We sell robotics kits to schools and hobby shops and want our own small rolling base.
It is a two-wheel robot car chassis kit, to which buyers add a board and a battery.

1. Volume: 20,000 kits a year.
2. It carries 0.5 kg plus four AA cells (110 g) on its middle, on indoor floors, and turns on the spot.
3. At 6 V it runs at 0.5 to 1.0 m/s on the level, and it climbs a 10° ramp fully loaded.
4. Supply is 3 to 6 V, with no more than 2 W drawn when both wheels run free. The customer's driver board gives 1.5 A on each of two channels and has two-way JST XH headers. One switch stops everything.
5. Each driven wheel takes 25 N, as when a child leans on the car. A wheel held still at 6 V for a few seconds breaks nothing.
6. Built up, it fits a storage bin 180 x 150 x 75 mm inside, whichever way it last drove. Mass is at most 250 g.
7. Spares of the common hobby pattern must interchange with ours: wheels 65 mm across and 26 wide; drive shafts of 5.4 mm with two flats 3.7 apart, 37 tip to tip; drive units held by two M3 screws 17.5 apart, 20.3 from the shaft.
8. A customer's light fork must be able to count each wheel's turning, at least 16 counts a turn.
9. Popular boards change yearly, so their mounting pattern must change within days and without new tooling.
10. Beginners assemble it with a screwdriver and pliers, and without soldering.
11. Factory cost: under 6 euros, with tooling spread over three years.
12. We have moulding machines, presses, laser and router tables, lathes, mills, a tool room and assembly benches. Suppliers nearby cast, forge, sinter, print, extrude, head, plate, harden and mould rubber, and sell catalogue parts.

**Design reasoning**

**What the brief asks of each wheel**

I expect the kit to weigh about 0.21 kg, so loaded it is 0.82 kg. On the 10° ramp it needs 0.82 x 9.81 x sin 10° = 1.4 N, or 0.023 N m at each 65 mm wheel. A speed of 0.5 to 1.0 m/s means 147 to 294 rpm. The 25 N leaning load matters more than the driving loads, because the wheel hangs outside its bearing.

**The third point of support, and where the motors go**

| Choice | Options | Result |
|---|---|---|
| Third support | Fixed skid | Carries about 3.8 N with the load on the middle. At a friction of 0.3 it drags 1.1 N, on top of the 1.4 N that the ramp takes |
| | Second driven axle | Two more drives; the cost aim rules it out |
| | **Swivel caster** | Rolls, and lets the car turn on the spot |
| Motor direction | Along the axle | A car this long has the bin's 150 mm for its width, so at most 98 between the tyres. Two 28 mm motors and two 18.8 mm gear cases leave 4 of that; the wheels' bosses alone need 10 |
| | **Across the axle** | Needs one right-angle mesh |
| Motors' side of the axle | Away from the caster | They reach 53.5 mm behind the axle. At the same wheelbase, with the caster swung forward, the car is 183.5 long, too long for the bin |
| | **Toward the caster** | 162.5 long at worst |

The axle sits 15 mm from one end of a 135 mm plate and the swivel 101 mm ahead of it. The caster wheel sweeps 29 mm round its swivel and passes more than 20 mm clear of the motors. The bare weight lies an estimated 35 mm ahead of the axle. With that weight at about axle height, the bare car's caster would lift on the level only at a tyre friction above 35/32.5 = 1.08, so I expect the tyres to slip first.

**A plate that changes every year**

Item 9 decides this. A moulded tray needs a new tool for each pattern; a plate cut from sheet needs a new file.

With 25 N on each wheel, 54.5 mm off centre, the moment at the middle is 1,360 N mm. If only the 27 mm of plate behind the switch carries it, 3 mm sheet sees 1,360 / (27 x 3²/6) = 34 MPa. Sheet of 2 mm would see 76 MPa, above the 60 or so at which polycarbonate yields. Corners of openings add to this: a sharp one at least doubles the 34 MPa, to 68. Acrylic breaks at roughly 70, and a deck that snaps under a child's hand leaves sharp edges. The deck is therefore 3 mm polycarbonate, which bends first. The sheet costs more than acrylic, and is cut on the router table.

The crosses and the long slots have corners of 1 mm radius. A 1 mm cutter finishes the brackets' slots and the switch's opening, and leaves 0.5 mm in their corners. With 0.3 mm of play the square edges of brackets and switch would touch there; 0.4 mm clears them by 0.08.

The gear motors hang on T brackets, cut from 2 mm acrylic. The heads rest on the plate and the stems pass through it. M3 x 30 bolts clamp 18.8 mm of gear case between two brackets. A 25 mm bolt would end inside the nut. They are drawn up to only 0.08 N m, about 130 N, or 9 MPa on the acrylic under the head.

**From 9,600 to 197 rpm**

A bought 130 motor turns at 9,600 rpm at 6 V, so the ratio must lie between 33 and 65. An 8-tooth pinion drives a 32-tooth crown gear, which turns the corner. Three 10:23 spur meshes follow: 4 x 2.3³ = 48.7. That gives 197 rpm and 0.67 m/s. The crown and spur gears ride on two axes 11.8 mm apart, and one compound gear serves in two places.

Each drive is rated at 0.03 N m against the 0.023 needed, and peaks at 0.078. A jammed wheel gets more: 7.1 mN m x 48.7 x 0.9⁴ = 0.23 N m, or 28 N on the output gear's teeth. That gear is therefore 3.3 mm wide where the compound gears' wheels are 1.8. I estimate 55 MPa at the tooth root, close to acetal's limit.

**A wheel that hangs outside its bearing**

The wheel's middle lies 19.6 mm beyond the middle of the case wall, so 25 N bends the shaft there with 490 N mm. A hardened steel rod ties the two acetal shaft ends together. Its 2 mm square end runs through the journal and 6 mm into the wheel's socket. If the rod took all the bending it would see about 510 MPa with the load across its corners, still under what steel of 30 HRC bears.

The journals run directly in the case walls. The outer one sees 53 N, or 53 / (5.6 x 1.2) = 7.9 MPa, and only when someone leans on the car. Ball bearings would spend money for nothing at 197 rpm.

**The caster**

Seventeen 3 mm balls run between a pressed plate and a pressed fork, held by a retainer and a centre rivet. The trail is 16 mm. The 26 mm wheel turns on a hollow axle flared outside the fork. Four 8 mm spacers bring the plate level.

**Materials and processes**

| Piece | Material | Process | What it asks of the shape |
|---|---|---|---|
| Deck | polycarbonate | router | flat, all features through, inside corners no tighter than the cutter |
| Brackets | acrylic | laser | flat, all features through |
| Gear case halves | ABS | injection moulding | thin walls, 0.6° draft, hooks formed through windows |
| Motor strap | TPU | injection moulding | a U that pulls off its core |
| Gears, shaft ends | acetal | injection moulding | straight pull along the axis, bore on a pin |
| Output rod | 23MnB4 | cold heading, hardening | square extruded, knurl rolled |
| Slotted disc, rim | ABS | injection moulding | rim needs two slides for the tyre seat |
| Tyre | natural rubber | compression moulding | strips off its core ring |
| Caster plate, fork, retainer | DC01, zinc-plated | stamping | even sheet, rounded bends |
| Centre rivet | C10C | cold heading | tail spun over |
| Caster axle | S235 tube | sawing, flaring | plain tube until fitted |
| Caster wheel | PP | injection moulding | cored between ribs |

Bought: motors, rocker switch, leads, plugs, gear pins, balls, spacers, screws, nuts and a cable tie.

**Leads**

Motors and switch get their leads and keyed plugs on our bench, so the builder solders nothing. The motors' solder tabs face inboard. Their leads rise through two cross-shaped openings whose long arms, 7.5 mm wide, pass a 7.3 mm plug, and the tie holds them on the web between. The switch is meant to break the battery lead and so stop both drives.

**Order of assembly**

We build the gear motors, the caster and the wheels on the bench. The builder lays the deck upside down on the inner brackets' heads, lays each gear motor against its bracket, slides the outer bracket into its open notch, stands the upper nut in its trap and fits the bolts. The switch, the caster and the pushed-on wheels follow, then the plugs and the tie. For service, a wheel pulls off, and two bolts free a gear motor once the tie is cut.

**Check against the brief**

- Volume: every process suits 20,000 a year.
- Payload of 0.5 kg: to be tested; it loads the deck far less than the 25 N case.
- Turning on the spot: met; each wheel has its own drive, and the caster swings full circle clear of the motors.
- Speed: met by working, 0.67 m/s running free; to be tested loaded.
- Ramp: torque met, 0.023 of 0.03 N m; the rest covers rolling friction of up to 5% of the weight. It needs a tyre friction of about 0.35, because a load on the middle puts nearly half the weight on the caster, and more for a moment when it starts to back up and the caster has yet to swing round. Grip to be tested.
- Supply: to be tested. I expect 0.16 A a motor running free, or 0.32 A x 6 V = 1.9 W, close to the limit; a stalled motor draws 1.5 A, all that a channel gives. Motors scatter, so our order must cap both currents, and the supplier has yet to be asked. The plugs are two-way JST XH, as the board needs.
- One switch: open. It stops everything only if the customer's board has a header that puts the switch in its battery line, which we must ask.
- 25 N on each wheel: to be tested. The deck is the weak link, with 34 MPa against the 60 or so at which polycarbonate yields. Its rounded corners still raise the stress beside them, and may keep a slight bend. The stress at the switch opening's 0.5 mm corners must be worked out first; if it reaches yield, the sheet must be thicker.
- Held wheel: to be tested; the output teeth have little margin, and must be made wider if any gives way.
- Bin: met, 162.5 x 135 x 65 mm with the caster forward.
- Mass: met by estimate, about 210 g.
- Interchange: shaft, wheel size and screw pattern met: 5.4 mm with flats 3.7 apart at the shoulders, 37 tip to tip; 65 x 26 mm; M3 screws 17.5 apart, 20.3 from the shaft. The wheel's push fit depends on moulding scatter; its grip is to be tested.
- Counting: missed. The disc has 20 slots, but the fork's arm has only 4 mm between disc and gear case. Before release the deck must hold a fork at each disc; its place, and whether the disc must stand further from the case, have to be worked out from the forks on sale, and the counting then tested. The model has no fork mounts yet.
- Yearly pattern: met. The two rear corner holes lie over the gear cases and take no nut.
- Beginner assembly: no soldering; the rest to be tested with beginners. A plain screwdriver doesn't show 0.08 N m, and overtightened bolts can crack the acrylic brackets; if they do, these must be polycarbonate too.
- Cost: not costed; it has to be worked out against the 6 euros, with tooling spread over 60,000 kits, before we order tools. Two driven wheels, identical gear motors left and right, plain journals and a deck without tooling serve it.

One more point is open: the gear case is screwed only at its motor end and pegged at the nose, so a hard sideways pull on a wheel could open the nose joint, even when it is pulled off for service. To be tested; if the joint opens, the nose needs a screw as well.

design.py (build123d, millimetres) builds the pieces and their assembly, and ends with product, the parts list, where each made piece names the folder of its shop programs. Its other words: bodies: what moves as one, the first standing still; joins: how the copies of a body hold; joints: a tree, each at 0 in the pose drawn; couples: gears, screws, belts and cables; rolls: how it runs on the floor; cables: drawn only; order: each copy with the way it comes from, and how far; show: about six seconds of the product at work; set: formed after fitting; along: threaded on before the wire is fixed; in_place: wound, tied or threaded where it sits; carries: the load of its use; yearly: how many are made in a year; spec: the ratings, loads, sizes and flows of such a product; drives: what moves each axis; tools: tool points with their payload. Part 1 of 2:

FILE: design.py
"""Mini two-wheel robot chassis: a polycarbonate deck, two 48:1 gear motors, two 65 mm wheels and a swivel caster."""

from functools import cache
from math import acos, atan2, cos, pi, radians, sin, tan

from build123d import *


UP = (Align.CENTER, Align.CENTER, Align.MIN)
DOWN = (Align.CENTER, Align.CENTER, Align.MAX)
DRAFT, LEAD_IN = 0.6, 0.3
SIDES = (-1, 1)  # right, left; the robot runs toward +x, caster first

# Gear case: x toward the nose from the output axis, z along that axis from the parting, which holds the motor's axis
CASE_H, CASE_WALL, CASE_CORNER, CASE_EDGE = 22.5, 1.2, 4.5, 0.5
NOSE_X, BACK_X, NECK_X = 11, -25.7, -37.2
BASE_DEPTH, COVER_DEPTH = 8.7, 10.1
NECK_R = 11.1
MOUNT_X, MOUNT_PITCH, MOUNT_HOLE, MOUNT_BOSS = -20.3, 17.5, 3.2, 5.3
CASE_SCREW_X, CASE_SCREW_Y, CASE_SCREW_D, CASE_SCREW_L = -22.8, 5.6, 2, 14
SCREW_BOSS, SCREW_PILOT, SCREW_CLEAR, SCREW_SINK, SCREW_SINK_DEPTH = 5, 1.5, 2.2, 4, 1.8
PEG_D, PEG_L, PEG_POST = 1.6, 2, 3.8
NOSE_PEG, BACK_PEG = (8.2, 8.4), (-23.6, 9)
CORE_OUT_D, CORE_OUT_DEPTH = 1.6, 6
LUG_L, LUG_W, LUG_T, LUG_HOLE = 5, 5, 2.6, 2.8
HOOK_X, HOOK_L, HOOK_W, HOOK_H, HOOK_BARB = -30.3, 2.3, 3.8, 2.3, 0.7
STUD_D, STUD_H = 4.4, 1.8
JOURNAL_D, JOURNAL_HOLE = 5.6, 5.8

# Gear train: 8:32 on the crown, then 10:23 three times = 48.7:1
CROWN_MODULE, SPUR_MODULE, PRESSURE, BACKLASH = 0.5, 0.7, radians(20), 0.1
MOTOR_TEETH, CROWN_TEETH, PINION_TEETH, WHEEL_TEETH = 8, 32, 10, 23
PINION_SHIFT, ROOT_ROUND = 0.4, 0.3  # in modules
# Root and tip radii; the teeth are long, so that a pair stays in mesh with all play taken up
MOTOR_RADII, PINION_RADII, WHEEL_RADII = (1.55, 2.6), (2.85, 4.4), (7.25, 8.8)
SPUR_RATIO, CROWN_RATIO = WHEEL_TEETH / PINION_TEETH, CROWN_TEETH / MOTOR_TEETH
MIDDLE_X = -11.8  # the centres of a shifted pinion and a plain wheel
FACE, OUTPUT_FACE, OUTPUT_RIM, WHEEL_GAP, STAGE, END_PLAY = 1.8, 3.3, 1.4, 0.4, 3.8, 0.15
FIRST_Z = -0.7
HUB_D, HUB_L, GEAR_BORE = 4.4, 0.8, 2.7
CROWN_R, CROWN_TIP_Z, CROWN_ROOT_Z, CROWN_WEB = (7.8, 8.9), (-1.8, -1.65), -2.75, 1.3
CROWN_SEAT = 0.05  # the mesh presses the crown on its seat, so most of its end play lies above it
BACKING_D = 1.6
MOTOR_PINION_SEAT, MOTOR_PINION_END = 4.5, 0.8
PIN_D, PIN_L, PIN_BOSS, PIN_PLAY = 2.5, 18, 5, 0.05
ROD_D, ROD_SQUARE, ROD_CORNER, ROD_SEAT, ROD_REACH = 2.5, 2, 0.5, 6.5, 12
TIGHT, LIGHT = 0.04, 0.02  # interference of steel in a moulded seat: a plain one, and one that a knurl or a square drives
COMPOUND_L = STAGE + FACE + 0.05
OUTPUT_Z = FIRST_Z + STAGE + FACE + WHEEL_GAP
CROWN_FOOT_Z = CROWN_ROOT_Z - CROWN_WEB - HUB_L
ROD_FROM, ROD_TO = FIRST_Z - HUB_L - END_PLAY, FIRST_Z + COMPOUND_L + END_PLAY

# Output shaft: the usual TT gear motor end, 5.4 with two flats; wheel and disc each stop on a shoulder
SHAFT_D, SHAFT_FLATS, SHAFT_SPAN, SHAFT_EDGE = 5.4, 3.7, 37, 0.5
WHEEL_SHOULDER, DISC_SHOULDER = 1, 3
SHAFT_HOLE, COLLAR_D, COLLAR_T = 1.6, 7.6, 1.4
GRIP = (SHAFT_D + 0.05, SHAFT_FLATS - 0.08)  # the TT wheel socket: it springs on the flats, which draws its round sides in; a hand pushes it on
SHAFT_OUT = (SHAFT_SPAN - BASE_DEPTH - COVER_DEPTH) / 2

# Motor: standard 130 can, z along its shaft from the front face
CAN_D, CAN_FLATS, CAN_L, CAN_WALL = 20, 15, 20, 0.6
CAP_L, CAP_WALL, CAP_BOSS_D, CAP_BOSS_L, CAP_BOSS_FLAT = 5, 1.6, 10, 2, 4
CAP_FLUTE_D, CAP_FLUTE_ANGLE = 1.2, 58
MOTOR_NOSE_D, MOTOR_NOSE_L, MOTOR_PLAY = 6, 1.6, 0.1
SPINDLE_D, SPINDLE_OUT, SPINDLE_BACK = 2, 8, 0.8
KNURL_D, KNURL_L, KNURL_TEETH = 2.06, 4, 10
BUSH_D, BUSH_L = 4.8, 1.6
ARMATURE_D, STACK_Z, STACK_L, AIR_GAP = 12.6, -13.5, 9.5, 0.4
COMMUTATOR_D, BRUSH_T, BRUSH_W, BRUSH_Z, TAB_Y = 3.6, 0.25, 2.4, -21.8, 6
MOTOR_BACK = -CAN_L - CAP_L

# Strap
STRAP_T, STRAP_W, STRAP_PAD_W, STRAP_RING = 1.2, 8, 10, 14.5
STRAP_TIP_X, STRAP_PAD_X, WINDOW_L, STRAP_STRETCH = -28, -39, 5.8, 0.5
STRAP_BACK = BACK_X + MOTOR_BACK + STRAP_STRETCH

# Wheel: z along its axis from the middle of the tyre, spokes toward +z
TYRE_D, TYRE_W, TREAD_DEPTH, TYRE_WALL, TREAD_COUNT = 65, 26, 0.7, 2.2, 25
BEAD_STRETCH = 0.5  # the beads are moulded 2 % under their seat
RIM_D, SEAT_R, FLANGE_T, BARREL_R, LIP_R, LIP_ROUND, LEDGE_R = 51, 24.2, 1.5, 22.1, 22.6, 1.1, 20
SPOKES, SPOKE_BACK, SPOKE_ROOT_R, SPOKE_TIP_W, SPOKE_CROTCH, SPOKE_EDGE = 5, 9, 9.8, 5, 4, 0.5
DISH_R, DISH_Z, CAP_D, CAP_Z, HUB_BACK = 8.5, 7.4, 9.5, 9, 5.8
STUDS, STUDS_R, DIMPLE_R, DOT_D = 4, 5.7, 14.5, 1.2
GUSSET_ROOT, GUSSET_EDGE, GUSSET_Z = 2.8, 1.2, -3
BOSS_D, BOSS_OUT, BOSS_CORE = 9, 5, 3
DISC_D, DISC_T, DISC_HUB_D, DISC_HUB_L, DISC_RIM, DISC_SLOTS, DISC_SLOT = 26, 2, 9, 3, 1.5, 20, (4.5, 1.2)

# Deck: x from the middle of its crosses
DECK_D, DECK_W, DECK_X = 135, 75, 11.5
DECK_T = 3
AXLE_X = -41  # near the end, so that the motors' weight lies between the wheels and the caster
CROSS_Y, CROSS_LONG, CROSS_SHORT = 9.5, (21, 7.5), (7, 15)
SPARE_HOLE, CORNER_PITCH, SPARE_X, SPARE_PITCH = 4.8, (105, 66), 36, 30
LONG_SLOT, LONG_SLOT_Y = (40, 4), 32.5
LONG_SLOT_X = 31.5
M3_CLEAR, SLOT_PLAY, SLOT_CORNER, OPENING_CORNER = 3.4, 0.4, 0.5, 1  # a 1 mm cutter leaves the slots' corners, and the play clears them
DISC_WINDOW, NUT_TRAP = (16, 5), (2.6, 2.8)
BRACKET_W, BRACKET_T, BRACKET_HEAD, BRACKET_TOE, BRACKET_R = 11, 2, (16, 4), 4.5, 1.5
SWITCH_X, SWITCH_BODY, SWITCH_DEPTH, SWITCH_BARB = -22, (8.4, 13), 9, 0.5
SWITCH_PITCH, SWITCH_PAD, SWITCH_TAB = 4.2, (5.5, 3.2, 0.6), 4.4

# Leads, their JST XH plugs and the tie
LEAD_D, LEAD_BEND = 1.2, 4.5
PLUG_BODY, PLUG_FLANGE, PLUG_PITCH, PLUG_KEY, CONTACT = (7.5, 5.7, 4.1), (0.8, 7.3), 2.5, 0.6, (5.8, 1.6, 2)
MOTOR_PLUG_AT, SWITCH_PLUG_AT, LEAD_RISE_X = (22, 3.9), (-7, 18), -2
TIE_X, TIE_W, TIE_T, TIE_HEAD = 8, 2.5, 1, (4.5, 4.5, 3.5)

# Caster: z up from the face of its plate, x toward the trailing wheel
CASTER_X, CASTER_PITCH, CASTER_HOLE = 60, (24, 31), 4.4
CASTER_PLATE, CASTER_CORNER, CASTER_WAIST, CASTER_WAIST_R, PLATE_T = (33.5, 39), 4.5, 3, 17, 1.2
DISH_DEPTH, DISH_FROM, DISH_TO, RACE_GAP = 2.2, 13.8, 15.4, 0.9
TRACK_R, BALL_D, BALLS, GROOVE_PLAY, GROOVE_SLOPE = 8.5, 3, 17, 0.1, 32
FORK_T, FORK_R, FORK_W, FORK_BEND, FORK_CREASE, FORK_SKIRT, FORK_EYE, FORK_BACK = 1, 13.5, 18, 2.2, 3, 4.6, 4.8, 12
TRAIL, ROLLER_D, ROLLER_W, ROLLER_FACE_D, ROLLER_HUB_D = 16, 26, 13.5, 22, 8
ROLLER_WALL, ROLLER_RIBS = 3, 6
AXLE_D, AXLE_WALL, AXLE_FLARE, AXLE_LIP = 5, 0.6, 7.2, 0.8
RIVET_D, RIVET_TAIL, RIVET_HEAD, RIVET_SET = 6, 4, (9.5, 1), (6, 1.2)
RETAINER_D, SWIVEL_PLAY, RUN_PLAY, SLIP = 12, 0.25, 0.2, 0.1
SPACER_L, SPACER_FLATS = 8, 5.5

# Places that follow from the sizes
AXLE_Z = TYRE_D / 2
DECK_Z = AXLE_Z + CASE_H / 2
DECK_TOP = DECK_Z + DECK_T
PARTING_Y = DECK_W / 2 - BRACKET_T - COVER_DEPTH
OUTER_Y, INNER_Y = PARTING_Y + COVER_DEPTH + BRACKET_T / 2, PARTING_Y - BASE_DEPTH - BRACKET_T / 2
BRACKET_X = AXLE_X - MOUNT_X
WHEEL_OUT = COVER_DEPTH + WHEEL_SHOULDER + BOSS_OUT + TYRE_W / 2
DISC_OUT = BASE_DEPTH + DISC_SHOULDER + DISC_HUB_L
DISC_Y = PARTING_Y - DISC_OUT + DISC_T / 2
CASTER_Z = DECK_Z - SPACER_L
ROLLER_Z = ROLLER_D / 2 - CASTER_Z
DISH_UNDER = -DISH_DEPTH - PLATE_T
FORK_TOP = DISH_UNDER - RACE_GAP
BALL_Z = DISH_UNDER - RACE_GAP / 2
RETAINER_Z = FORK_TOP - 2 * FORK_T - SWIVEL_PLAY
PIN_Z = CASE_WALL - BASE_DEPTH
MOUNT_HOLES = [(MOUNT_X, s * MOUNT_PITCH / 2) for s in SIDES]
BRACKET_HOLES = [(0, AXLE_Z - s * MOUNT_PITCH / 2 - DECK_TOP) for s in SIDES]
CASE_SCREWS = [(CASE_SCREW_X, s * CASE_SCREW_Y) for s in SIDES]
NOSE_PEGS, BACK_PEGS = ([(x, s * y) for s in SIDES] for x, y in (NOSE_PEG, BACK_PEG))
CASTER_HOLES = [(a * CASTER_PITCH[0] / 2, b * CASTER_PITCH[1] / 2) for a in SIDES for b in SIDES]
SWITCH_TABS = (0, -SWITCH_PITCH)
PLUG_WAYS = [(0, s * PLUG_PITCH / 2, PLUG_BODY[2] / 2) for s in SIDES]


def polar(radius, angle):
    return radius * cos(angle), radius * sin(angle)


def flatted(diameter, flats, rotation=0):
    """A circle with two flats, which face along x unless it is turned."""
    with BuildSketch() as section:
        Circle(diameter / 2)
        Rectangle(flats, diameter + 1, rotation=rotation, mode=Mode.INTERSECT)
    return section.sketch


def turned(points, radius=0):
    """A closed (r, z) outline to revolve about z; radius rounds its corners."""
    with BuildSketch(Plane.XZ) as section:
        with BuildLine():
            FilletPolyline(*points, radius=radius, close=True) if radius else Polyline(*points, close=True)
        make_face()
    return section.sketch


def drafted_pin(diameter, z_tip, z_root):
    """A drafted core pin or boss, of that diameter at its tip."""
    with BuildPart() as pin:
        revolve(turned([(0, z_tip), (diameter / 2, z_tip), (diameter / 2 + abs(z_root - z_tip) * tan(radians(DRAFT)), z_root), (0, z_root)]))
    return pin.part


def mouth(part):
    """The edges of the bore in a part's lowest face."""
    return part.faces().sort_by(Axis.Z)[0].inner_wires()[0].edges()


# Deck and brackets


def deck_outline():
    with BuildSketch() as outline:
        with Locations((DECK_X, 0)):
            add(flatted(DECK_D, DECK_W, 90))
            with GridLocations(*CORNER_PITCH, 2, 2):
                Circle(SPARE_HOLE / 2, mode=Mode.SUBTRACT)
        with Locations(*[(0, s * CROSS_Y) for s in SIDES]):
            RectangleRounded(*CROSS_LONG, OPENING_CORNER, mode=Mode.SUBTRACT)
            RectangleRounded(*CROSS_SHORT, OPENING_CORNER, mode=Mode.SUBTRACT)
        with Locations(*[(LONG_SLOT_X, s * LONG_SLOT_Y) for s in SIDES]):
            RectangleRounded(*LONG_SLOT, OPENING_CORNER, mode=Mode.SUBTRACT)
        with Locations(*[(SPARE_X, s * SPARE_PITCH / 2) for s in SIDES]):
            Circle(SPARE_HOLE / 2, mode=Mode.SUBTRACT)
        # Slots and edge notches for the brackets; beside each slot a trap takes a corner of the upper nut
        for y, width in ((INNER_Y, BRACKET_T), (DECK_W / 2, 2 * BRACKET_T)):
            with Locations(*[(BRACKET_X, s * y) for s in SIDES]):
                RectangleRounded(BRACKET_W + SLOT_PLAY, width + SLOT_PLAY, SLOT_CORNER, mode=Mode.SUBTRACT)
        with Locations(*[(BRACKET_X, s * (INNER_Y - NUT_TRAP[1] / 2)) for s in SIDES]):
            RectangleRounded(NUT_TRAP[0], NUT_TRAP[1] + BRACKET_T, SLOT_CORNER, mode=Mode.SUBTRACT)
        # Openings for the slotted discs, the caster's screws and the switch
        with Locations(*[(AXLE_X, s * DISC_Y) for s in SIDES]):
            SlotOverall(*DISC_WINDOW, mode=Mode.SUBTRACT)
        with Locations(*[(CASTER_X + x, y) for x, y in CASTER_HOLES]):
            Circle(M3_CLEAR / 2, mode=Mode.SUBTRACT)
        with Locations((SWITCH_X, 0)):
            RectangleRounded(SWITCH_BODY[1] + SLOT_PLAY, SWITCH_BODY[0] + SLOT_PLAY, SLOT_CORNER, mode=Mode.SUBTRACT)
    return outline.sketch


def make_deck():
    with BuildPart() as deck:
        extrude(deck_outline(), amount=DECK_T)
    return deck.part


def bracket_outline():
    """A T whose head bears on the deck along y = 0."""
    _, lower = BRACKET_HOLES
    with BuildSketch() as outline:
        Rectangle(*BRACKET_HEAD, align=(Align.CENTER, Align.MIN))
        Rectangle(BRACKET_W, BRACKET_TOE - lower[1], align=(Align.CENTER, Align.MAX))
        rows = outline.vertices().group_by(Axis.Y)
        fillet(rows[0] + rows[-1], BRACKET_R)
        with Locations(*BRACKET_HOLES):
            Circle(M3_CLEAR / 2, mode=Mode.SUBTRACT)
    return outline.sketch


def make_bracket():
    with BuildPart() as bracket:
        extrude(bracket_outline(), amount=BRACKET_T)
    return bracket.part


# Gear case: each half stands on its parting face


def case_plan(inset=0):
    with BuildSketch() as plan:
        with Locations(((NOSE_X + BACK_X) / 2, 0)):
            Rectangle(NOSE_X - BACK_X - 2 * inset, CASE_H - 2 * inset)
        fillet(plan.vertices().group_by(Axis.X)[-1], CASE_CORNER - inset)
    return plan.sketch


def along_neck(section, x_from, x_to):
    """A prism on the motor's axis."""
    with BuildPart() as prism:
        with BuildSketch(Plane.YZ.offset(x_from)):
            add(section)
        extrude(amount=x_to - x_from)
    return prism.part


def neck_block(x_from, x_to):
    """A length of the neck, with draft on both ends."""
    with BuildPart() as block:
        with BuildSketch():
            with Locations((x_from, 0)):
                Rectangle(x_to - x_from, 2 * CASE_H, align=(Align.MIN, Align.CENTER))
        extrude(amount=COVER_DEPTH, taper=DRAFT)
    return block.part


def hook_window():
    """The opening through which the core forms the underside of the strap hook's barb."""
    with BuildPart() as window:
        with Locations((HOOK_X + HOOK_BARB, 0, CAN_FLATS / 2 - 1)):
            Box(2 * HOOK_BARB, HOOK_W, BASE_DEPTH + STRAP_T + END_PLAY - CAN_FLATS / 2 + 1, align=UP)
    return window.part


def case_bosses(height):
    """Bosses for the mounting bolts, case screws and pegs, and the blocks that tie them into the back corners."""
    with BuildPart() as bosses:
        for places, diameter in ((MOUNT_HOLES, MOUNT_BOSS), (CASE_SCREWS, SCREW_BOSS), (NOSE_PEGS, PEG_POST)):
            with Locations(*places):
                add(drafted_pin(diameter, 0, height))
        with Locations(*[((MOUNT_X + BACK_X) / 2, s * (CASE_SCREW_Y + CASE_H / 2) / 2) for s in SIDES]):
            Box(MOUNT_X - BACK_X, CASE_H / 2 - CASE_SCREW_Y, height, align=UP)
        extrude(case_plan(CASE_WALL / 2), amount=height, mode=Mode.INTERSECT)
    return bosses.part


def case_half(depth):
    """What both halves share: box, neck, motor seat, strap hook, bosses and through holes."""
    floor = depth - CASE_WALL
    with BuildPart() as half:
        extrude(case_plan(), amount=depth, taper=DRAFT)
        rim = half.edges().group_by(Axis.Z)[-1]
        fillet([edge for edge in rim if edge.center().X > BACK_X + 1], CASE_EDGE)
        neck = along_neck(flatted(2 * NECK_R, 2 * BASE_DEPTH, 90), NECK_X, BACK_X + CASE_WALL)
        add(neck & neck_block(NECK_X, BACK_X + CASE_WALL))
        extrude(case_plan(CASE_WALL), amount=floor, taper=DRAFT, mode=Mode.SUBTRACT)
        fillet(half.edges(Select.LAST).group_by(Axis.Z)[-1], CASE_WALL / 3)
        add(case_bosses(depth - CASE_WALL / 2))
        # Seat of the 130 motor: its can in the neck, its nose held without play in the back wall
        seat = along_neck(flatted(CAN_D + RUN_PLAY, CAN_FLATS + RUN_PLAY, 90), NECK_X - 1, BACK_X + 1)
        add(seat & neck_block(NECK_X - 1, BACK_X + MOTOR_PLAY), mode=Mode.SUBTRACT)
        with BuildSketch(Plane.YZ.offset(BACK_X - 1)):
            Circle(MOTOR_NOSE_D / 2)
        extrude(amount=1 + MOTOR_NOSE_L + END_PLAY, mode=Mode.SUBTRACT)
        # Strap hook, ramped on the side from which the strap comes
        top, under = BASE_DEPTH + HOOK_H, BASE_DEPTH + STRAP_T + END_PLAY
        with BuildSketch(Plane.XZ):
            Polygon((HOOK_X - HOOK_L - HOOK_BARB, BASE_DEPTH), (HOOK_X, BASE_DEPTH), (HOOK_X, under), (HOOK_X + HOOK_BARB, under),
                    (HOOK_X + HOOK_BARB, top), (HOOK_X - HOOK_L + HOOK_BARB, top), align=None)
        extrude(amount=HOOK_W / 2, both=True)
        add(hook_window(), mode=Mode.SUBTRACT)
        with Locations(*MOUNT_HOLES):
            add(drafted_pin(MOUNT_HOLE, depth, 0), mode=Mode.SUBTRACT)
        Cylinder(JOURNAL_HOLE / 2, depth, align=UP, mode=Mode.SUBTRACT)
        chamfer(half.edges(Select.LAST).filter_by(GeomType.CIRCLE).sort_by(Axis.Z)[0], LEAD_IN / 2)
    return half.part


def base_core_outs():
    """Blind holes from outside, under the back pegs."""
    with BuildPart() as pins:
        with Locations(*BACK_PEGS):
            add(drafted_pin(CORE_OUT_D, BASE_DEPTH - CORE_OUT_DEPTH, BASE_DEPTH + 1))
    return pins.part


def cover_counterbores():
    with BuildPart() as pins:
        with Locations(*[(x, y, COVER_DEPTH + 1) for x, y in CASE_SCREWS]):
            Cylinder(SCREW_SINK / 2, SCREW_SINK_DEPTH + 1, align=DOWN)
    return pins.part


def make_case_base():
    floor = BASE_DEPTH - CASE_WALL
    with BuildPart() as base:
        add(case_half(BASE_DEPTH))
        # Nose lug
        with Locations((NOSE_X + (LUG_L - CASE_WALL / 2) / 2, 0)):
            Box(LUG_L + CASE_WALL / 2, LUG_W, LUG_T, align=UP)
        fillet(base.edges().filter_by(Axis.Z).group_by(Axis.X)[-1], CASE_EDGE)
        with Locations((NOSE_X + LUG_L / 2, 0)):
            Cylinder(LUG_HOLE / 2, LUG_T, align=UP, mode=Mode.SUBTRACT)
        # Seat of the middle pin
        with Locations((MIDDLE_X, 0, floor)):
            Cylinder(PIN_BOSS / 2, floor + CROWN_FOOT_Z - CROWN_SEAT, align=DOWN)
            Cylinder((PIN_D - TIGHT) / 2, floor, align=DOWN, mode=Mode.SUBTRACT)
        chamfer(base.edges(Select.LAST).filter_by(GeomType.CIRCLE).sort_by(Axis.Z)[0], LEAD_IN)
        # Post that backs the crown under the motor's pinion, so that it cannot tilt out of mesh
        with Locations((MIDDLE_X - sum(CROWN_R) / 2, 0)):
            add(drafted_pin(BACKING_D, CROWN_WEB + CROWN_SEAT - CROWN_ROOT_Z, floor))
        with Locations(*NOSE_PEGS, *BACK_PEGS):
            Cylinder(PEG_D / 2, PEG_L, align=DOWN)
        chamfer(base.edges().group_by(Axis.Z)[0], LEAD_IN)
        with Locations(*CASE_SCREWS):
            add(drafted_pin(SCREW_PILOT, floor, 0), mode=Mode.SUBTRACT)
        add(base_core_outs(), mode=Mode.SUBTRACT)
    return base.part


def make_case_cover():
    with BuildPart() as cover:
        add(case_half(COVER_DEPTH))
        # Stud outside, which takes the end of the middle pin
        with Locations((MIDDLE_X, 0, COVER_DEPTH)):
            Cylinder(STUD_D / 2, STUD_H, align=UP)
        fillet(cover.edges().group_by(Axis.Z)[-1], CASE_EDGE)
        with Locations((MIDDLE_X, 0)):
            Cylinder((PIN_D + PIN_PLAY) / 2, PIN_Z + PIN_L + 0.3, align=UP, mode=Mode.SUBTRACT)
        chamfer(cover.edges(Select.LAST).filter_by(GeomType.CIRCLE).sort_by(Axis.Z)[0], LEAD_IN)
        with Locations(*NOSE_PEGS, *BACK_PEGS):
            add(drafted_pin(PEG_D, CORE_OUT_DEPTH, 0), mode=Mode.SUBTRACT)
        with Locations(*CASE_SCREWS):
            add(drafted_pin(SCREW_CLEAR, COVER_DEPTH, 0), mode=Mode.SUBTRACT)
        add(cover_counterbores(), mode=Mode.SUBTRACT)
    return cover.part


def strap_line(grow):
    """The U of the strap, seen from the side; grow = 0 is the face that lies on the motor."""
    back, side = STRAP_BACK - grow, BASE_DEPTH + grow
    with BuildSketch(Plane.XZ) as shape:
        Polygon((back, 0.4 - side), (STRAP_PAD_X, -side), (0, -side), (0, side), (STRAP_PAD_X, side), (back, side - 0.4), align=None)
        fillet(shape.vertices().group_by(Axis.X)[0], 2 + grow)
    return shape.sketch


def make_strap():
    with BuildPart() as strap:
        extrude(strap_line(STRAP_T), amount=STRAP_PAD_W, both=True)
        extrude(strap_line(0), amount=STRAP_PAD_W, both=True, mode=Mode.SUBTRACT)
        with BuildSketch() as plan:
            with Locations((STRAP_TIP_X, 0)):
                Rectangle(STRAP_TIP_X - STRAP_PAD_X, STRAP_PAD_W, align=(Align.MAX, Align.CENTER))
                fillet(plan.vertices().group_by(Axis.X)[-1], 2.5)
                Rectangle(STRAP_TIP_X - STRAP_BACK + STRAP_T, STRAP_W, align=(Align.MAX, Align.CENTER))
            with Locations((HOOK_X, 0)):
                Rectangle(WINDOW_L, HOOK_W + 0.6, align=(Align.MAX, Align.CENTER), mode=Mode.SUBTRACT)
        extrude(amount=CASE_H, both=True, mode=Mode.INTERSECT)
        # Ring round the motor's back boss
        with BuildSketch(Plane.YZ.offset(STRAP_BACK)):
            Circle(STRAP_RING / 2)
            Rectangle(STRAP_RING, STRAP_RING - 2, mode=Mode.INTERSECT)
        extrude(amount=-STRAP_T)
        with BuildSketch(Plane.YZ.offset(STRAP_BACK + 1)):
            add(flatted(CAP_BOSS_D + RUN_PLAY, 2 * CAP_BOSS_FLAT + RUN_PLAY, 90))
        extrude(amount=-STRAP_T - 2, mode=Mode.SUBTRACT)
    return strap.part


# Gears and shafts


def involute(angle):
    return tan(angle) - angle


def half_tooth(module, teeth, shift, radius):
    """Half the angle that a tooth fills at this radius, without backlash."""
    base = module * teeth / 2 * cos(PRESSURE)
    return (pi / 2 + 2 * shift * tan(PRESSURE)) / teeth + involute(PRESSURE) - involute(acos(min(base / radius, 1)))


def gear_outline(module, teeth, shift, root, tip):
    """Involute teeth with round roots, one of them on +x."""
    base = module * teeth / 2 * cos(PRESSURE)
    thinning = BACKLASH / 2 / (module * teeth)
    flank = [(r, half_tooth(module, teeth, shift, r) - thinning) for r in (base, (base + tip) / 2, tip)]
    with BuildSketch() as tooth:
        with BuildLine():
            for s in SIDES:
                Line((0, 0), polar(base, s * flank[0][1]))
                ThreePointArc(*[polar(r, s * half) for r, half in flank])
            Line(*[polar(tip, s * flank[-1][1]) for s in SIDES])
        make_face()
    with BuildSketch() as outline:
        Circle(root)
        with PolarLocations(0, teeth):
            add(tooth.sketch)
        fillet(outline.vertices().sort_by_distance((0, 0, 0))[:2 * teeth], ROOT_ROUND * module)
    return outline.sketch


@cache
def wheel_teeth():
    return gear_outline(SPUR_MODULE, WHEEL_TEETH, 0, *WHEEL_RADII)


@cache
def pinion_teeth():
    return gear_outline(SPUR_MODULE, PINION_TEETH, PINION_SHIFT, *PINION_RADII)


def crown_section(radius, tip_z):
    """A crown tooth's section: the rack that rolls with the motor pinion at this radius."""
    rolling = radius / CROWN_RATIO
    slope = tan(acos(CROWN_MODULE * MOTOR_TEETH / 2 * cos(PRESSURE) / rolling))
    half = pi * radius / CROWN_TEETH - rolling * half_tooth(CROWN_MODULE, MOTOR_TEETH, PINION_SHIFT, rolling) - BACKLASH / 3
    root, tip = (half - (z + rolling) * slope for z in (CROWN_ROOT_Z, tip_z))
    with BuildSketch(Plane.YZ.offset(radius)) as section:
        Polygon((-root, CROWN_ROOT_Z), (root, CROWN_ROOT_Z), (tip, tip_z), (-tip, tip_z), align=None)
    return section.sketch


def make_motor_pinion():
    """A light press on the knurl, which its thin wall bears; its closed end stops on the shaft's tip."""
    with BuildPart() as pinion:
        extrude(gear_outline(CROWN_MODULE, MOTOR_TEETH, PINION_SHIFT, *MOTOR_RADII), amount=MOTOR_PINION_SEAT + MOTOR_PINION_END)
        Cylinder((SPINDLE_D - LIGHT) / 2, MOTOR_PINION_SEAT, align=UP, mode=Mode.SUBTRACT)
        chamfer(mouth(pinion.part), LEAD_IN / 2)
    return pinion.part


def make_crown_gear():
    with BuildPart() as tooth:
        loft([crown_section(r, z) for r, z in zip(CROWN_R, CROWN_TIP_Z)], ruled=True)
    top = FIRST_Z + STAGE - HUB_L - 2 * END_PLAY + CROWN_SEAT
    with BuildPart() as crown:
        with Locations((0, 0, CROWN_ROOT_Z)):
            Cylinder(CROWN_R[1] + 0.1, CROWN_WEB, align=DOWN)
            Cylinder(HUB_D / 2, CROWN_ROOT_Z - CROWN_FOOT_Z, align=DOWN)
        with PolarLocations(0, CROWN_TEETH, start_angle=180 / CROWN_TEETH):
            add(tooth.part)
        with BuildSketch(Plane.XY.offset(CROWN_ROOT_Z)):
            add(pinion_teeth())
        extrude(amount=top - CROWN_ROOT_Z)
        Hole(GEAR_BORE / 2)
        chamfer(mouth(crown.part), LEAD_IN)
    return crown.part


def make_compound_gear():
    with BuildPart() as gear:
        extrude(wheel_teeth(), amount=FACE)
        extrude(pinion_teeth().rotate(Axis.Z, 180 / PINION_TEETH), amount=COMPOUND_L)
        Cylinder(HUB_D / 2, HUB_L, align=DOWN)
        Hole(GEAR_BORE / 2)
        chamfer(mouth(gear.part), LEAD_IN)
    return gear.part


def shaft_flats(shoulder_z, length, size=(SHAFT_D, SHAFT_FLATS)):
    """The flatted end of a TT gear motor's shaft, or a socket for it, from its shoulder along +z."""
    with BuildPart() as flats:
        with BuildSketch(Plane.XY.offset(shoulder_z)) as section:
            add(flatted(*size, 90))
            fillet(section.vertices(), SHAFT_EDGE)
        extrude(amount=length, taper=DRAFT)
    return flats.part


def shaft_end(wall_at, shoulder, inner_end, rod_end):
    """A hub, a collar, the journal in the case wall and the flatted end, along +z; it is bored from the rod's end to the tip."""
    tip, thrust = wall_at + SHAFT_OUT, wall_at - CASE_WALL - END_PLAY
    with BuildPart() as end:
        with Locations((0, 0, inner_end)):
            Cone(HUB_D / 2 - 0.1, HUB_D / 2, thrust - inner_end, align=UP)
        with Locations((0, 0, thrust)):
            Cylinder(COLLAR_D / 2, COLLAR_T, align=DOWN)
        with BuildSketch(Plane.XY.offset(thrust)):
            Circle(JOURNAL_D / 2)
        extrude(amount=wall_at + shoulder - thrust, taper=DRAFT)
        add(shaft_flats(wall_at + shoulder, SHAFT_OUT - shoulder))
        chamfer(end.edges().group_by(Axis.Z)[-1], LEAD_IN)
        add(drafted_pin(SHAFT_HOLE, tip, rod_end), mode=Mode.SUBTRACT)
    return end.part


def rod_square(grow=0):
    with BuildSketch() as square:
        RectangleRounded(ROD_SQUARE + grow, ROD_SQUARE + grow, ROD_CORNER + grow / 2)
    return square.sketch


def make_output_gear():
    with BuildPart() as gear:
        with BuildSketch(Plane.XY.offset(OUTPUT_Z)):
            add(wheel_teeth(), rotation=180)
        extrude(amount=OUTPUT_FACE)
        # Cored from below to a web
        with Locations((0, 0, OUTPUT_Z)):
            Cylinder(WHEEL_RADII[0] - OUTPUT_RIM, OUTPUT_FACE - FACE, align=UP, mode=Mode.SUBTRACT)
        fillet(gear.edges(Select.LAST).sort_by(Axis.Z)[-1], CASE_EDGE)
        add(shaft_end(COVER_DEPTH, WHEEL_SHOULDER, ROD_TO, ROD_TO + ROD_REACH))
        # Square seat that grips the rod's end, behind a drafted mouth
        with BuildSketch(Plane.XY.offset(ROD_TO + ROD_REACH - ROD_SEAT)) as seat:
            add(rod_square(-LIGHT))
        extrude(amount=ROD_SEAT, mode=Mode.SUBTRACT)
        extrude(seat.sketch, amount=ROD_SEAT - ROD_REACH, taper=-DRAFT, mode=Mode.SUBTRACT)
        chamfer(mouth(gear.part), LEAD_IN / 2)
    return gear.part


def make_inner_shaft():
    with BuildPart() as shaft:
        add(shaft_end(BASE_DEPTH, DISC_SHOULDER, -ROD_FROM, ROD_SEAT - ROD_FROM))
        with Locations((0, 0, -ROD_FROM)):
            Cylinder((ROD_D - LIGHT) / 2, ROD_SEAT, align=UP, mode=Mode.SUBTRACT)
        chamfer(mouth(shaft.part), LEAD_IN / 2)
    return shaft.part


def make_output_rod():
    """Its square runs on through the journal and well into the wheel's socket, and carries the wheel's overhang. The round end is knurled."""
    with BuildPart() as rod:
        with Locations((0, 0, ROD_TO)):
            Cylinder(ROD_D / 2, ROD_TO - ROD_FROM + ROD_SEAT, align=DOWN)
        with BuildSketch(Plane.XY.offset(ROD_TO)):
            add(rod_square())
        extrude(amount=ROD_REACH)
    return rod.part


def make_encoder_disc():
    with BuildPart() as disc:
        Cylinder(DISC_D / 2, DISC_T, align=DOWN)
        Cylinder(DISC_HUB_D / 2, DISC_HUB_L, align=DOWN)
        fillet(disc.edges().filter_by(GeomType.CIRCLE).group_by(Axis.Z)[1].sort_by(SortBy.RADIUS)[0], DISC_T / 4)
        with PolarLocations(DISC_D / 2 - DISC_RIM - DISC_SLOT[0] / 2, DISC_SLOTS):
            Box(*DISC_SLOT, DISC_T, align=DOWN, mode=Mode.SUBTRACT)
        add(shaft_flats(-DISC_HUB_L, DISC_HUB_L, GRIP), mode=Mode.SUBTRACT)
        chamfer(mouth(disc.part), LEAD_IN)
    return disc.part


# Wheel


def spoke_star():
    tip = BARREL_R + 0.6
    with BuildSketch() as star:
        corners = []
        for k in range(SPOKES):
            middle, half = 2 * pi * k / SPOKES, atan2(SPOKE_TIP_W / 2, tip)
            corners += [polar(tip, middle - half), polar(tip, middle + half), polar(SPOKE_ROOT_R, middle + pi / SPOKES)]
        Polygon(*corners, align=None)
        fillet(star.vertices().sort_by_distance((0, 0, 0))[:SPOKES], SPOKE_CROTCH)
    return star.sketch


def make_rim():
    face, rim_r, tip = TYRE_W / 2, RIM_D / 2, -TYRE_W / 2 - BOSS_OUT
    hub_z, ledge_z = face - 1, SPOKE_BACK + 1.2
    with BuildPart() as gusset:
        with BuildSketch(Plane.YZ.offset(BOSS_D / 2 + 2)):
            Polygon((-GUSSET_ROOT / 2, SPOKE_BACK), (-GUSSET_EDGE / 2, GUSSET_Z), (GUSSET_EDGE / 2, GUSSET_Z), (GUSSET_ROOT / 2, SPOKE_BACK), align=None)
        extrude(amount=BARREL_R)
        revolve(turned([(DISH_R - 0.5, SPOKE_BACK), (DISH_R - 1.2, HUB_BACK + 0.3), (BARREL_R + 0.8, GUSSET_Z + 0.1), (BARREL_R + 0.8, SPOKE_BACK)]), mode=Mode.INTERSECT)
    with BuildPart() as rim:
        # Crowned star of spokes, with the dish and its cap
        with BuildSketch(Plane.XZ):
            with BuildLine():
                Polyline((DISH_R + 1, hub_z), (DISH_R, hub_z), (DISH_R - 1.6, DISH_Z), (CAP_D / 2, DISH_Z), (CAP_D / 2 - 0.2, CAP_Z), (0, CAP_Z), (0, HUB_BACK),
                         (DISH_R - 0.6, HUB_BACK), (DISH_R + 0.4, SPOKE_BACK), (LIP_R + 0.5, SPOKE_BACK), (LIP_R + 0.5, hub_z - 1.2))
                TangentArc((DISH_R + 1, hub_z), (LIP_R + 0.5, hub_z - 1.2), tangent=(1, 0))
            outline = make_face()
            fillet(outline.vertices().filter_by(lambda v: v.Y > DISH_Z - 0.1 and 1 < v.X < DISH_R + 0.1), 0.6)
        revolve(axis=Axis.Z)
        with BuildSketch(Plane.XY.offset(HUB_BACK - 1)):
            add(spoke_star())
        extrude(amount=face, taper=2 * DRAFT, mode=Mode.INTERSECT)
        crown = rim.faces().filter_by(lambda f: f.bounding_box().max.Z > hub_z - 0.01 and f.bounding_box().min.Z > ledge_z)
        flanks = rim.faces().filter_by(lambda f: f.bounding_box().min.Z < SPOKE_BACK + 0.01 and f.bounding_box().max.Z > hub_z - 0.5 and f.distance_to((0, 0, hub_z)) > DISH_R + 0.5)
        fillet([edge for edge in crown.edges() if edge in flanks.edges()], SPOKE_EDGE)
        # Barrel with its ledge and the two flanges that hold the tyre
        with BuildSketch(Plane.XZ) as barrel:
            Polygon((LIP_R, face), (BARREL_R - 0.2, ledge_z), (LEDGE_R, ledge_z), (LEDGE_R, SPOKE_BACK), (BARREL_R, SPOKE_BACK), (LIP_R, -face), (rim_r, -face),
                    (rim_r, FLANGE_T - face), (SEAT_R, FLANGE_T + 0.2 - face), (SEAT_R, face - FLANGE_T - 0.2), (rim_r, face - FLANGE_T), (rim_r, face), align=None)
            rows = barrel.vertices().group_by(Axis.Y)
            fillet(rows[0] + rows[-1], LIP_ROUND)
            fillet(rows[-4], 0.7)
        revolve(axis=Axis.Z)
        with PolarLocations(0, SPOKES):
            add(gusset.part)
        with PolarLocations(STUDS_R, STUDS):
            with Locations((0, 0, DISH_Z - 0.5)):
                Cylinder(DOT_D / 2, 1.8, align=UP)
        with PolarLocations(DIMPLE_R, SPOKES):
            with Locations((0, 0, hub_z - 0.5)):
                Cylinder(DOT_D / 2, 1, align=UP, mode=Mode.SUBTRACT)
        # Boss, with the socket for a TT gear motor's shaft
        with Locations((0, 0, tip)):
            Cone(BOSS_D / 2, BOSS_D / 2 + 0.4, HUB_BACK - tip, align=UP)
        fillet(rim.edges().group_by(Axis.Z)[0], 0.6)
        add(shaft_flats(tip, SHAFT_OUT - WHEEL_SHOULDER + 0.3, GRIP), mode=Mode.SUBTRACT)
        chamfer(mouth(rim.part), LEAD_IN)
        add(drafted_pin(BOSS_CORE, DISH_Z - 0.2, tip + 1), mode=Mode.SUBTRACT)
    return rim.part


def tyre_section(crown, side, shoulder):
    """Everything inside a crowned outline of that radius and half width, with round shoulders."""
    half = [(crown, 3.2), (crown - 1.4, side), (0, side)]
    with BuildSketch(Plane.XZ) as section:
        Polygon(*half, *[(r, -z) for r, z in half[::-1]], align=None)
        columns = section.vertices().group_by(Axis.X)
        fillet(columns[1], shoulder)
        fillet(columns[2], 14)
    return section.sketch


def make_tyre():
    face, rim_r, outer = TYRE_W / 2, RIM_D / 2, TYRE_D / 2
    carcass = outer - TREAD_DEPTH
    pitch = pi * TYRE_D / TREAD_COUNT
    block = 0.65 * pitch
    # Each half of the tread: a square shoulder block and a slanted block, as (round the tyre, across it)
    shoulder = [(0, 7.6), (block, 7.6), (block, face), (0, face)]
    slanted = [(2.6, 0.6), (2.6 + block, 0.6), (block, 6), (0, 6)]
    with BuildPart() as blocks:
        with BuildSketch(Plane.XZ.offset(carcass - 3)):
            for s in SIDES:
                for corners in (shoulder, slanted):
                    Polygon(*[(x - block / 2 + s * pitch / 8, s * z) for x, z in corners][::s], align=None)
        extrude(amount=5)
        revolve(tyre_section(outer, face - 1, 1.3), mode=Mode.INTERSECT)
    with BuildPart() as tyre:
        revolve(tyre_section(carcass, face - 0.4, 2.2))
        with PolarLocations(0, TREAD_COUNT):
            add(blocks.part)
        # Hollow inside, with a bead on each side that grips the rim behind its flange
        revolve(tyre_section(carcass - TYRE_WALL, face - 3.2, 1.5), mode=Mode.SUBTRACT)
        bore = [(rim_r, face), (rim_r, face - FLANGE_T), (SEAT_R - BEAD_STRETCH, face - FLANGE_T - 0.3)]
        revolve(turned([(0, face), *bore, *[(r, -z) for r, z in bore[::-1]], (0, -face)]), mode=Mode.SUBTRACT)
    return tyre.part


# Caster


def race_section(level, groove_way, thickness, outward):
    """Sheet that is flat at level, with a groove for the balls; outward gives its further corners (r, z) on the balls' side."""
    groove_r, slope = BALL_D / 2 + GROOVE_PLAY, radians(GROOVE_SLOPE)
    apex = BALL_Z + groove_way * (BALL_D / 2 + 0.02 + groove_r * (1 / cos(slope) - 1))
    half = abs(apex - level) / tan(slope)
    points = [(0, level), (TRACK_R - half, level), (TRACK_R, apex), (TRACK_R + half, level), *outward]
    shoulder = thickness + 0.6
    with BuildSketch(Plane.XZ) as section:
        with BuildLine():
            FilletPolyline(*points, radius=[shoulder, groove_r, *[shoulder] * len(outward)])
            offset(amount=thickness, side=Side.LEFT if groove_way > 0 else Side.RIGHT)
        make_face()
    return section.sketch


def caster_dish(reach):
    """The pressed form of the caster's plate, before it is trimmed."""
    with BuildPart() as dish:
        revolve(race_section(DISH_UNDER, 1, PLATE_T, [(DISH_FROM, DISH_UNDER), (DISH_TO, -PLATE_T), (reach, -PLATE_T)]))
    return dish.part


def make_caster_plate():
    length, width = CASTER_PLATE
    with BuildPart() as plate:
        add(caster_dish(width))
        with BuildSketch() as outline:
            RectangleRounded(length, width, CASTER_CORNER)
            with Locations(*[(0, s * (width / 2 - CASTER_WAIST + CASTER_WAIST_R)) for s in SIDES]):
                Circle(CASTER_WAIST_R, mode=Mode.SUBTRACT)
            fillet(outline.vertices().sort_by(lambda v: abs(v.X))[:4], CASTER_WAIST_R / 2)
            with Locations(*CASTER_HOLES):
                Circle(CASTER_HOLE / 2, mode=Mode.SUBTRACT)
            Circle((RIVET_TAIL + SLIP) / 2, mode=Mode.SUBTRACT)
        extrude(amount=5, both=True, mode=Mode.INTERSECT)
    return plate.part


def fork_block(inset, depth):
    """The fork's outside, or with inset its inside: a round cup with a flat-sided tail."""
    top = FORK_TOP - inset
    with BuildPart() as block:
        with BuildSketch(Plane.XY.offset(top)) as plan:
            Circle(FORK_R - inset)
            Rectangle(2 * TRAIL - inset, FORK_W - 2 * inset, align=(Align.MIN, Align.CENTER))
            fillet(plan.vertices().filter_by(lambda v: 0 < v.X < TRAIL), FORK_CREASE + inset)
        extrude(amount=-depth)
        fillet([edge for edge in block.edges().group_by(Axis.Z)[-1] if edge.center().X < 2 * TRAIL - 2], FORK_BEND - inset)
    return block.part


def fork_shell(depth):
    """The drawn form of the fork, before it is trimmed."""
    flat_r = FORK_R - FORK_BEND - 0.05
    with BuildPart() as shell:
        add(fork_block(0, depth))
        add(fork_block(FORK_T, depth), mode=Mode.SUBTRACT)
        Cylinder(flat_r, 2 * depth, mode=Mode.SUBTRACT)
        revolve(race_section(FORK_TOP, -1, FORK_T, [(flat_r, FORK_TOP)]))
    return shell.part


def make_caster_fork():
    skirt = FORK_TOP - FORK_SKIRT
    eye = [Vector(TRAIL, ROLLER_Z) + Vector(*polar(FORK_EYE, radians(a))) for a in (5, -80, -150)]
    with BuildPart() as fork:
        add(fork_shell(FORK_TOP - ROLLER_Z + FORK_EYE + 1))
        # Side outline: a low skirt in front that sweeps down into the legs
        with BuildSketch(Plane.XZ):
            with BuildLine():
                Polyline((-4, skirt), (-FORK_R - 1, skirt), (-FORK_R - 1, 0), (FORK_BACK, 0), (FORK_BACK, FORK_TOP - FORK_BEND), (TRAIL + 3.5, skirt), eye[0])
                ThreePointArc(*eye)
                TangentArc((-4, skirt), eye[-1], tangent=(1, 0))
            make_face()
        extrude(amount=FORK_R + 1, both=True, mode=Mode.INTERSECT)
        Hole((RIVET_D + RUN_PLAY) / 2)
        with Locations((TRAIL, 0, ROLLER_Z)):
            Cylinder((AXLE_D + SLIP) / 2, 2 * FORK_W, rotation=(90, 0, 0), mode=Mode.SUBTRACT)
    return fork.part


def make_retainer():
    with BuildPart() as retainer:
        Cylinder(RETAINER_D / 2, FORK_T, align=UP)
        Hole((RIVET_D + RUN_PLAY) / 2)
    return retainer.part


def rivet_profile():
    """Head and shoulder of the centre rivet, up to where its tail enters the plate."""
    head_r, under = RIVET_HEAD[0] / 2, RETAINER_Z - RIVET_HEAD[1]
    return [(0, under), (head_r - 0.3, under), (head_r, under + 0.3), (head_r, RETAINER_Z), (RIVET_D / 2, RETAINER_Z), (RIVET_D / 2, DISH_UNDER), (RIVET_TAIL / 2, DISH_UNDER)]


def make_centre_rivet():
    set_r, top = RIVET_SET[0] / 2, RIVET_SET[1] - DISH_DEPTH
    with BuildPart() as rivet:
        revolve(turned([*rivet_profile(), (RIVET_TAIL / 2, -DISH_DEPTH), (set_r, -DISH_DEPTH), (set_r, top), (0, top)]))
        fillet(rivet.edges().group_by(Axis.Z)[-1], 0.6)
    return rivet.part


def make_caster_wheel():
    radius, side, face_r = ROLLER_D / 2, ROLLER_W / 2, ROLLER_FACE_D / 2
    with BuildPart() as wheel:
        with BuildSketch(Plane.XZ) as section:
            with BuildLine():
                ThreePointArc((radius - 0.7, 1.4 - side), (radius, 0), (radius - 0.7, side - 1.4))
                Polyline((radius - 0.7, side - 1.4), (face_r, side), (0, side), (0, -side), (face_r, -side), (radius - 0.7, 1.4 - side))
            make_face()
            fillet(section.vertices().group_by(Axis.X)[-1], 2)
        revolve(axis=Axis.Z)
        Cylinder(ROLLER_HUB_D / 2, FORK_W - 2 * FORK_T - 2 * RUN_PLAY)
        for s in SIDES:
            add(drafted_pin(AXLE_D + RUN_PLAY, 0, s * ROLLER_W), mode=Mode.SUBTRACT)
        with BuildSketch(Plane.XY.offset(-side)):
            Circle(face_r - 1.2)
            Circle(ROLLER_HUB_D / 2 + 0.8, mode=Mode.SUBTRACT)
            with PolarLocations(face_r / 2, ROLLER_RIBS):
                Rectangle(face_r, ROLLER_WALL / 2, mode=Mode.SUBTRACT)
        extrude(amount=ROLLER_W - ROLLER_WALL, taper=DRAFT, mode=Mode.SUBTRACT)
    return wheel.part


def make_caster_axle():
    with BuildPart() as axle:
        Cylinder(AXLE_FLARE / 2, FORK_W + 2 * AXLE_LIP)
        Hole(AXLE_D / 2 - AXLE_WALL)
        rims = axle.edges().group_by(Axis.Z)
        fillet(rims[0] + rims[-1], AXLE_LIP - 0.1)
        with BuildSketch():
            Circle(AXLE_FLARE)
            Circle(AXLE_D / 2, mode=Mode.SUBTRACT)
        extrude(amount=FORK_W / 2, both=True, mode=Mode.SUBTRACT)
    return axle.part


# Bought: the motor, whose solder tabs lie on its +x flat


def make_motor_can():
    with BuildPart() as can:
        extrude(flatted(CAN_D, CAN_FLATS), amount=-CAN_L)
        fillet(can.edges().group_by(Axis.Z)[-1], 1)
        Cylinder(MOTOR_NOSE_D / 2, MOTOR_NOSE_L, align=UP)
        with BuildSketch(Plane.XY.offset(-CAN_WALL)):
            add(flatted(CAN_D - 2 * CAN_WALL, CAN_FLATS - 2 * CAN_WALL))
        extrude(amount=-CAN_L, mode=Mode.SUBTRACT)
        with Locations((0, 0, MOTOR_NOSE_L - CAN_WALL)):
            Cylinder(BUSH_D / 2, BUSH_L, align=DOWN, mode=Mode.SUBTRACT)
        Hole(SPINDLE_D / 2 + 0.4)
        # Slits beside the two tabs that hold the end cap
        with BuildSketch(Plane.XZ):
            with Locations(*[(s * 1.7, -CAN_L) for s in SIDES]):
                SlotOverall(4, 1, rotation=90)
            with Locations((0, -CAN_L)):
                Rectangle(3.4, 1.6)
        extrude(amount=CAN_D, both=True, mode=Mode.SUBTRACT)
    return can.part


def brush_outline():
    """A leaf on the commutator that leaves the cap and lies along its flat."""
    near, flat = COMMUTATOR_D / 2, CAN_FLATS / 2
    with BuildSketch(Plane.XY.offset(BRUSH_Z)) as leaf:
        Polygon((-1.5, near), (flat + BRUSH_T, near), (flat + BRUSH_T, TAB_Y + BRUSH_W / 2), (flat, TAB_Y + BRUSH_W / 2), (flat, near + BRUSH_T), (-1.5, near + BRUSH_T), align=None)
    return leaf.sketch


def make_motor_brush():
    with BuildPart() as brush:
        with BuildSketch():
            add(brush_outline().moved(Pos(0, 0, -BRUSH_Z)))
        extrude(amount=BRUSH_W / 2, both=True)
        fillet(brush.edges().filter_by(Axis.X).group_by(Axis.Y)[-1], 1)
        with Locations((CAN_FLATS / 2, TAB_Y, 0)):
            Cylinder(0.6, 2, rotation=(0, 90, 0), mode=Mode.SUBTRACT)
    return brush.part


def make_motor_cap():
    with BuildPart() as cap:
        with BuildSketch(Plane.XY.offset(-CAN_L)):
            add(flatted(CAN_D, CAN_FLATS))
        extrude(amount=-CAP_L)
        fillet(cap.edges().group_by(Axis.Z)[0], 1.5)
        with BuildSketch(Plane.XY.offset(-CAN_L)):
            add(flatted(CAN_D - 2 * CAN_WALL, CAN_FLATS - 2 * CAN_WALL))
        extrude(amount=2.5)
        with BuildSketch(Plane.XY.offset(MOTOR_BACK)):
            add(flatted(CAP_BOSS_D, 2 * CAP_BOSS_FLAT))
        extrude(amount=-CAP_BOSS_L)
        with BuildSketch(Plane.XY.offset(MOTOR_BACK + 1.2)):
            add(flatted(CAN_D - 3 * CAP_WALL, CAN_FLATS - 2 * CAP_WALL))
        extrude(amount=CAN_L, mode=Mode.SUBTRACT)
        with Locations((0, 0, MOTOR_BACK + 1.2)):
            Cylinder(BUSH_D / 2, 1.2 + BUSH_L / 2, align=DOWN, mode=Mode.SUBTRACT)
        Hole(SPINDLE_D / 2 + 0.4)
        # Grooves for the can's tabs, slots for the brushes and a vent in the boss
        with Locations(*[(0, s * CAN_D / 2, -CAN_L + 0.8) for s in SIDES]):
            Box(3.6, 2.8, CAP_L + 1, align=DOWN, mode=Mode.SUBTRACT)
        with Locations(*[(CAN_FLATS / 2, s * (COMMUTATOR_D + BRUSH_T) / 2, BRUSH_Z) for s in SIDES]):
            Box(3 * CAP_WALL, BRUSH_T, BRUSH_W, mode=Mode.SUBTRACT)
        with Locations((3, 0, MOTOR_BACK - CAP_BOSS_L)):
            Box(0.9, 3.5, 2, mode=Mode.SUBTRACT)
        # A flute on each round side, toward the solder tabs
        with Locations(*[(*polar(CAN_D / 2, s * radians(CAP_FLUTE_ANGLE)), -CAN_L) for s in SIDES]):
            Cylinder(CAP_FLUTE_D / 2, CAP_L, align=DOWN, mode=Mode.SUBTRACT)
    return cap.part


def make_motor_magnet():
    with BuildPart() as magnet:
        with BuildSketch(Plane.XY.offset(STACK_Z - 1.5)):
            add(flatted(CAN_D - 2 * CAN_WALL, CAN_FLATS - 2 * CAN_WALL))
            Circle(ARMATURE_D / 2 + AIR_GAP, mode=Mode.SUBTRACT)
            with Locations((0, 3)):
                Rectangle(CAN_D, CAN_D, align=(Align.CENTER, Align.MIN), mode=Mode.INTERSECT)
        extrude(amount=STACK_L + 3)
    return magnet.part


def make_motor_bush():
    with BuildPart() as bush:
        Cylinder(BUSH_D / 2, BUSH_L, align=UP)
        Hole(SPINDLE_D / 2 + 0.02)
    return bush.part

def make_motor_rotor():
    """The shaft with its three-pole stack"""
    with BuildPart() as rotor:
        with BuildSketch(Plane.XY.offset(STACK_Z)):
            Circle(ARMATURE_D / 2)
            Circle(ARMATURE_D / 2 - 1, mode=Mode.SUBTRACT)
            with PolarLocations(ARMATURE_D / 2, 3, start_angle=60):
                Rectangle(4, 1.8, mode=Mode.SUBTRACT)
            with PolarLocations(ARMATURE_D / 4 - 0.2, 3):
                Rectangle(ARMATURE_D / 2 - 0.4, 2)
            Circle(2)
        extrude(amount=STACK_L)
        with Locations((0, 0, SPINDLE_OUT)):
            Cylinder(SPINDLE_D / 2, SPINDLE_OUT - MOTOR_BACK + CAP_BOSS_L + SPINDLE_BACK, align=DOWN)
        ends = rotor.edges().group_by(Axis.Z)
        chamfer(ends[0] + ends[-1], LEAD_IN)
        # Raised straight knurl under the pinion
        with BuildSketch(Plane.XY.offset(SPINDLE_OUT - LEAD_IN - KNURL_L)):
            with PolarLocations(KNURL_D / 2 - 0.12, KNURL_TEETH):
                RegularPolygon(0.12, 4)
        extrude(amount=KNURL_L)
        with Locations((0, 0, STACK_Z + STACK_L)):
            Cylinder(1.6, MOTOR_NOSE_L - CAN_WALL - BUSH_L - END_PLAY - STACK_Z - STACK_L, align=UP)
    return rotor.part


def make_motor_coil():
    with BuildPart() as coil:
        with BuildSketch(Plane.YZ.offset(2.1)):
            with Locations((0, STACK_Z + STACK_L / 2)):
                RectangleRounded(5, STACK_L + 3.6, 2)
                Rectangle(2, STACK_L, mode=Mode.SUBTRACT)
        extrude(amount=2.5)
    return coil.part


def make_motor_commutator():
    back = MOTOR_BACK - BUSH_L / 2 + BUSH_L + END_PLAY
    with BuildPart() as commutator:
        with Locations((0, 0, STACK_Z)):
            Cylinder(COMMUTATOR_D / 2, STACK_Z - back, align=DOWN)
        with Locations((0, 0, STACK_Z - 3)):
            Cylinder(3, 1, align=DOWN)
        with PolarLocations(COMMUTATOR_D / 2, 3):
            with Locations((0, 0, STACK_Z - 4)):
                Box(0.8, 0.3, CAN_L, align=DOWN, mode=Mode.SUBTRACT)
        Cylinder(SPINDLE_D / 2, -back, align=DOWN, mode=Mode.SUBTRACT)
    return commutator.part


# Bought: the switch, which snaps into the deck from above, the leads' plugs and their tie


def make_switch():
    length, width = SWITCH_BODY
    with BuildPart() as switch:
        Box(length, width, SWITCH_DEPTH, align=DOWN)
        # A sprung barb on each end
        with BuildSketch(Plane.YZ):
            for s in SIDES:
                Polygon(*[(s * width / 2, -DECK_T), (s * width / 2, -SWITCH_DEPTH), (s * (width / 2 + SWITCH_BARB), -DECK_T)][::s], align=None)
        extrude(amount=length / 4, both=True)
        # A row of three terminal pads, one of them blank
        with Locations((0, 0, -SWITCH_DEPTH)):
            with GridLocations(0, SWITCH_PITCH, 1, 3):
                Box(*SWITCH_PAD, align=DOWN)
        with Locations((0, -SWITCH_PITCH, -SWITCH_DEPTH)):
            Box(3.2, 0.8, SWITCH_PAD[2], align=DOWN, mode=Mode.SUBTRACT)
        # Bezel and rocker
        with BuildSketch():
            RectangleRounded(length + 2, width + 2, 0.8)
        extrude(amount=1.5, taper=15)
        with BuildSketch(Plane.YZ):
            Polygon((-5.2, 1), (5.2, 1), (5.2, 1.8), (0, 2.4), (-4.6, 4.4), align=None)
        extrude(amount=length / 2 - 1, both=True)
    return switch.part


def make_switch_tab():
    with BuildPart() as tab:
        Box(0.6, 2.8, SWITCH_TAB, align=DOWN)
        with Locations((0, 0, 1.6 - SWITCH_TAB)):
            Cylinder(0.6, 1, rotation=(0, 90, 0), mode=Mode.SUBTRACT)
    return tab.part


def make_plug():
    """JST XH, two ways. The leads enter at x = 0, and two keys let it into its header one way round."""
    length, _, height = PLUG_BODY
    with BuildPart() as plug:
        Box(*PLUG_BODY, align=(Align.MIN, Align.CENTER, Align.MIN))
        Box(*PLUG_FLANGE, height, align=(Align.MIN, Align.CENTER, Align.MIN))
        with Locations(*[(length, s * (PLUG_PITCH - PLUG_KEY), height) for s in SIDES]):
            Box(length - 2, PLUG_KEY, PLUG_KEY, align=(Align.MAX, Align.CENTER, Align.MIN))
        with Locations(*PLUG_WAYS):
            Box(*CONTACT, align=(Align.MIN, Align.CENTER, Align.CENTER), mode=Mode.SUBTRACT)
            Box(2 * length, 0.9, 0.9, mode=Mode.SUBTRACT)
    return plug.part


def make_plug_contact():
    with BuildPart() as contact:
        Box(*CONTACT, align=(Align.MIN, Align.CENTER, Align.CENTER))
        with Locations((CONTACT[0], 0, 0)):
            Box(CONTACT[0], 0.6, 0.6, mode=Mode.SUBTRACT)
    return contact.part


def make_cable_tie():
    """Drawn tight round the deck's web between the crosses, and the leads that lie on it"""
    web, held = 2 * CROSS_Y - CROSS_LONG[1], DECK_T + LEAD_D
    with BuildPart() as tie:
        with BuildSketch(Plane.YZ):
            with Locations((0, held / 2)):
                RectangleRounded(web + 2 * TIE_T, held + 2 * TIE_T, TIE_T)
                Rectangle(web, held, mode=Mode.SUBTRACT)
        extrude(amount=TIE_W / 2, both=True)
        Box(*TIE_HEAD, align=DOWN)
    return tie.part


# Bought: fasteners


def pan_screw(diameter, length, head_d, head_h, point=0.4):
    with BuildPart() as screw:
        Cylinder(head_d / 2, head_h, align=UP)
        fillet(screw.edges().group_by(Axis.Z)[-1], 0.5 * head_h)
        for plane in (Plane.XZ, Plane.YZ):
            with BuildSketch(plane):
                Polygon((-0.28 * head_d, head_h), (0, 0.25 * head_h), (0.28 * head_d, head_h), align=None)
            extrude(amount=diameter / 8, both=True, mode=Mode.SUBTRACT)
        revolve(turned([(0, 0), (0, -length), (max(diameter / 2 - point, 0.2), -length), (diameter / 2, point - length), (diameter / 2, 0)]))
    return screw.part


def make_motor_bolt():
    return pan_screw(3, 30, 5.6, 2.4)


def make_short_screw():
    return pan_screw(3, 5, 5.6, 2.4)


def make_deck_screw():
    return pan_screw(3, 6, 5.6, 2.4)


def make_case_screw():
    return pan_screw(CASE_SCREW_D, CASE_SCREW_L, 3.8, 1.6, point=1.6)


def hexagon(flats, height):
    """Tapped M3 through, with turned corners."""
    with BuildPart() as nut:
        Cylinder(flats / 2 / cos(pi / 6), height, align=UP)
        chamfer(nut.edges().filter_by(GeomType.CIRCLE), 0.35)
        with BuildSketch():
            RegularPolygon(flats / 2, 6, major_radius=False)
            Circle(1.5, mode=Mode.SUBTRACT)
        extrude(amount=height, mode=Mode.INTERSECT)
    return nut.part


def make_nut():
    return hexagon(5.5, 2.4)


def make_spacer():
    return hexagon(SPACER_FLATS, SPACER_L)
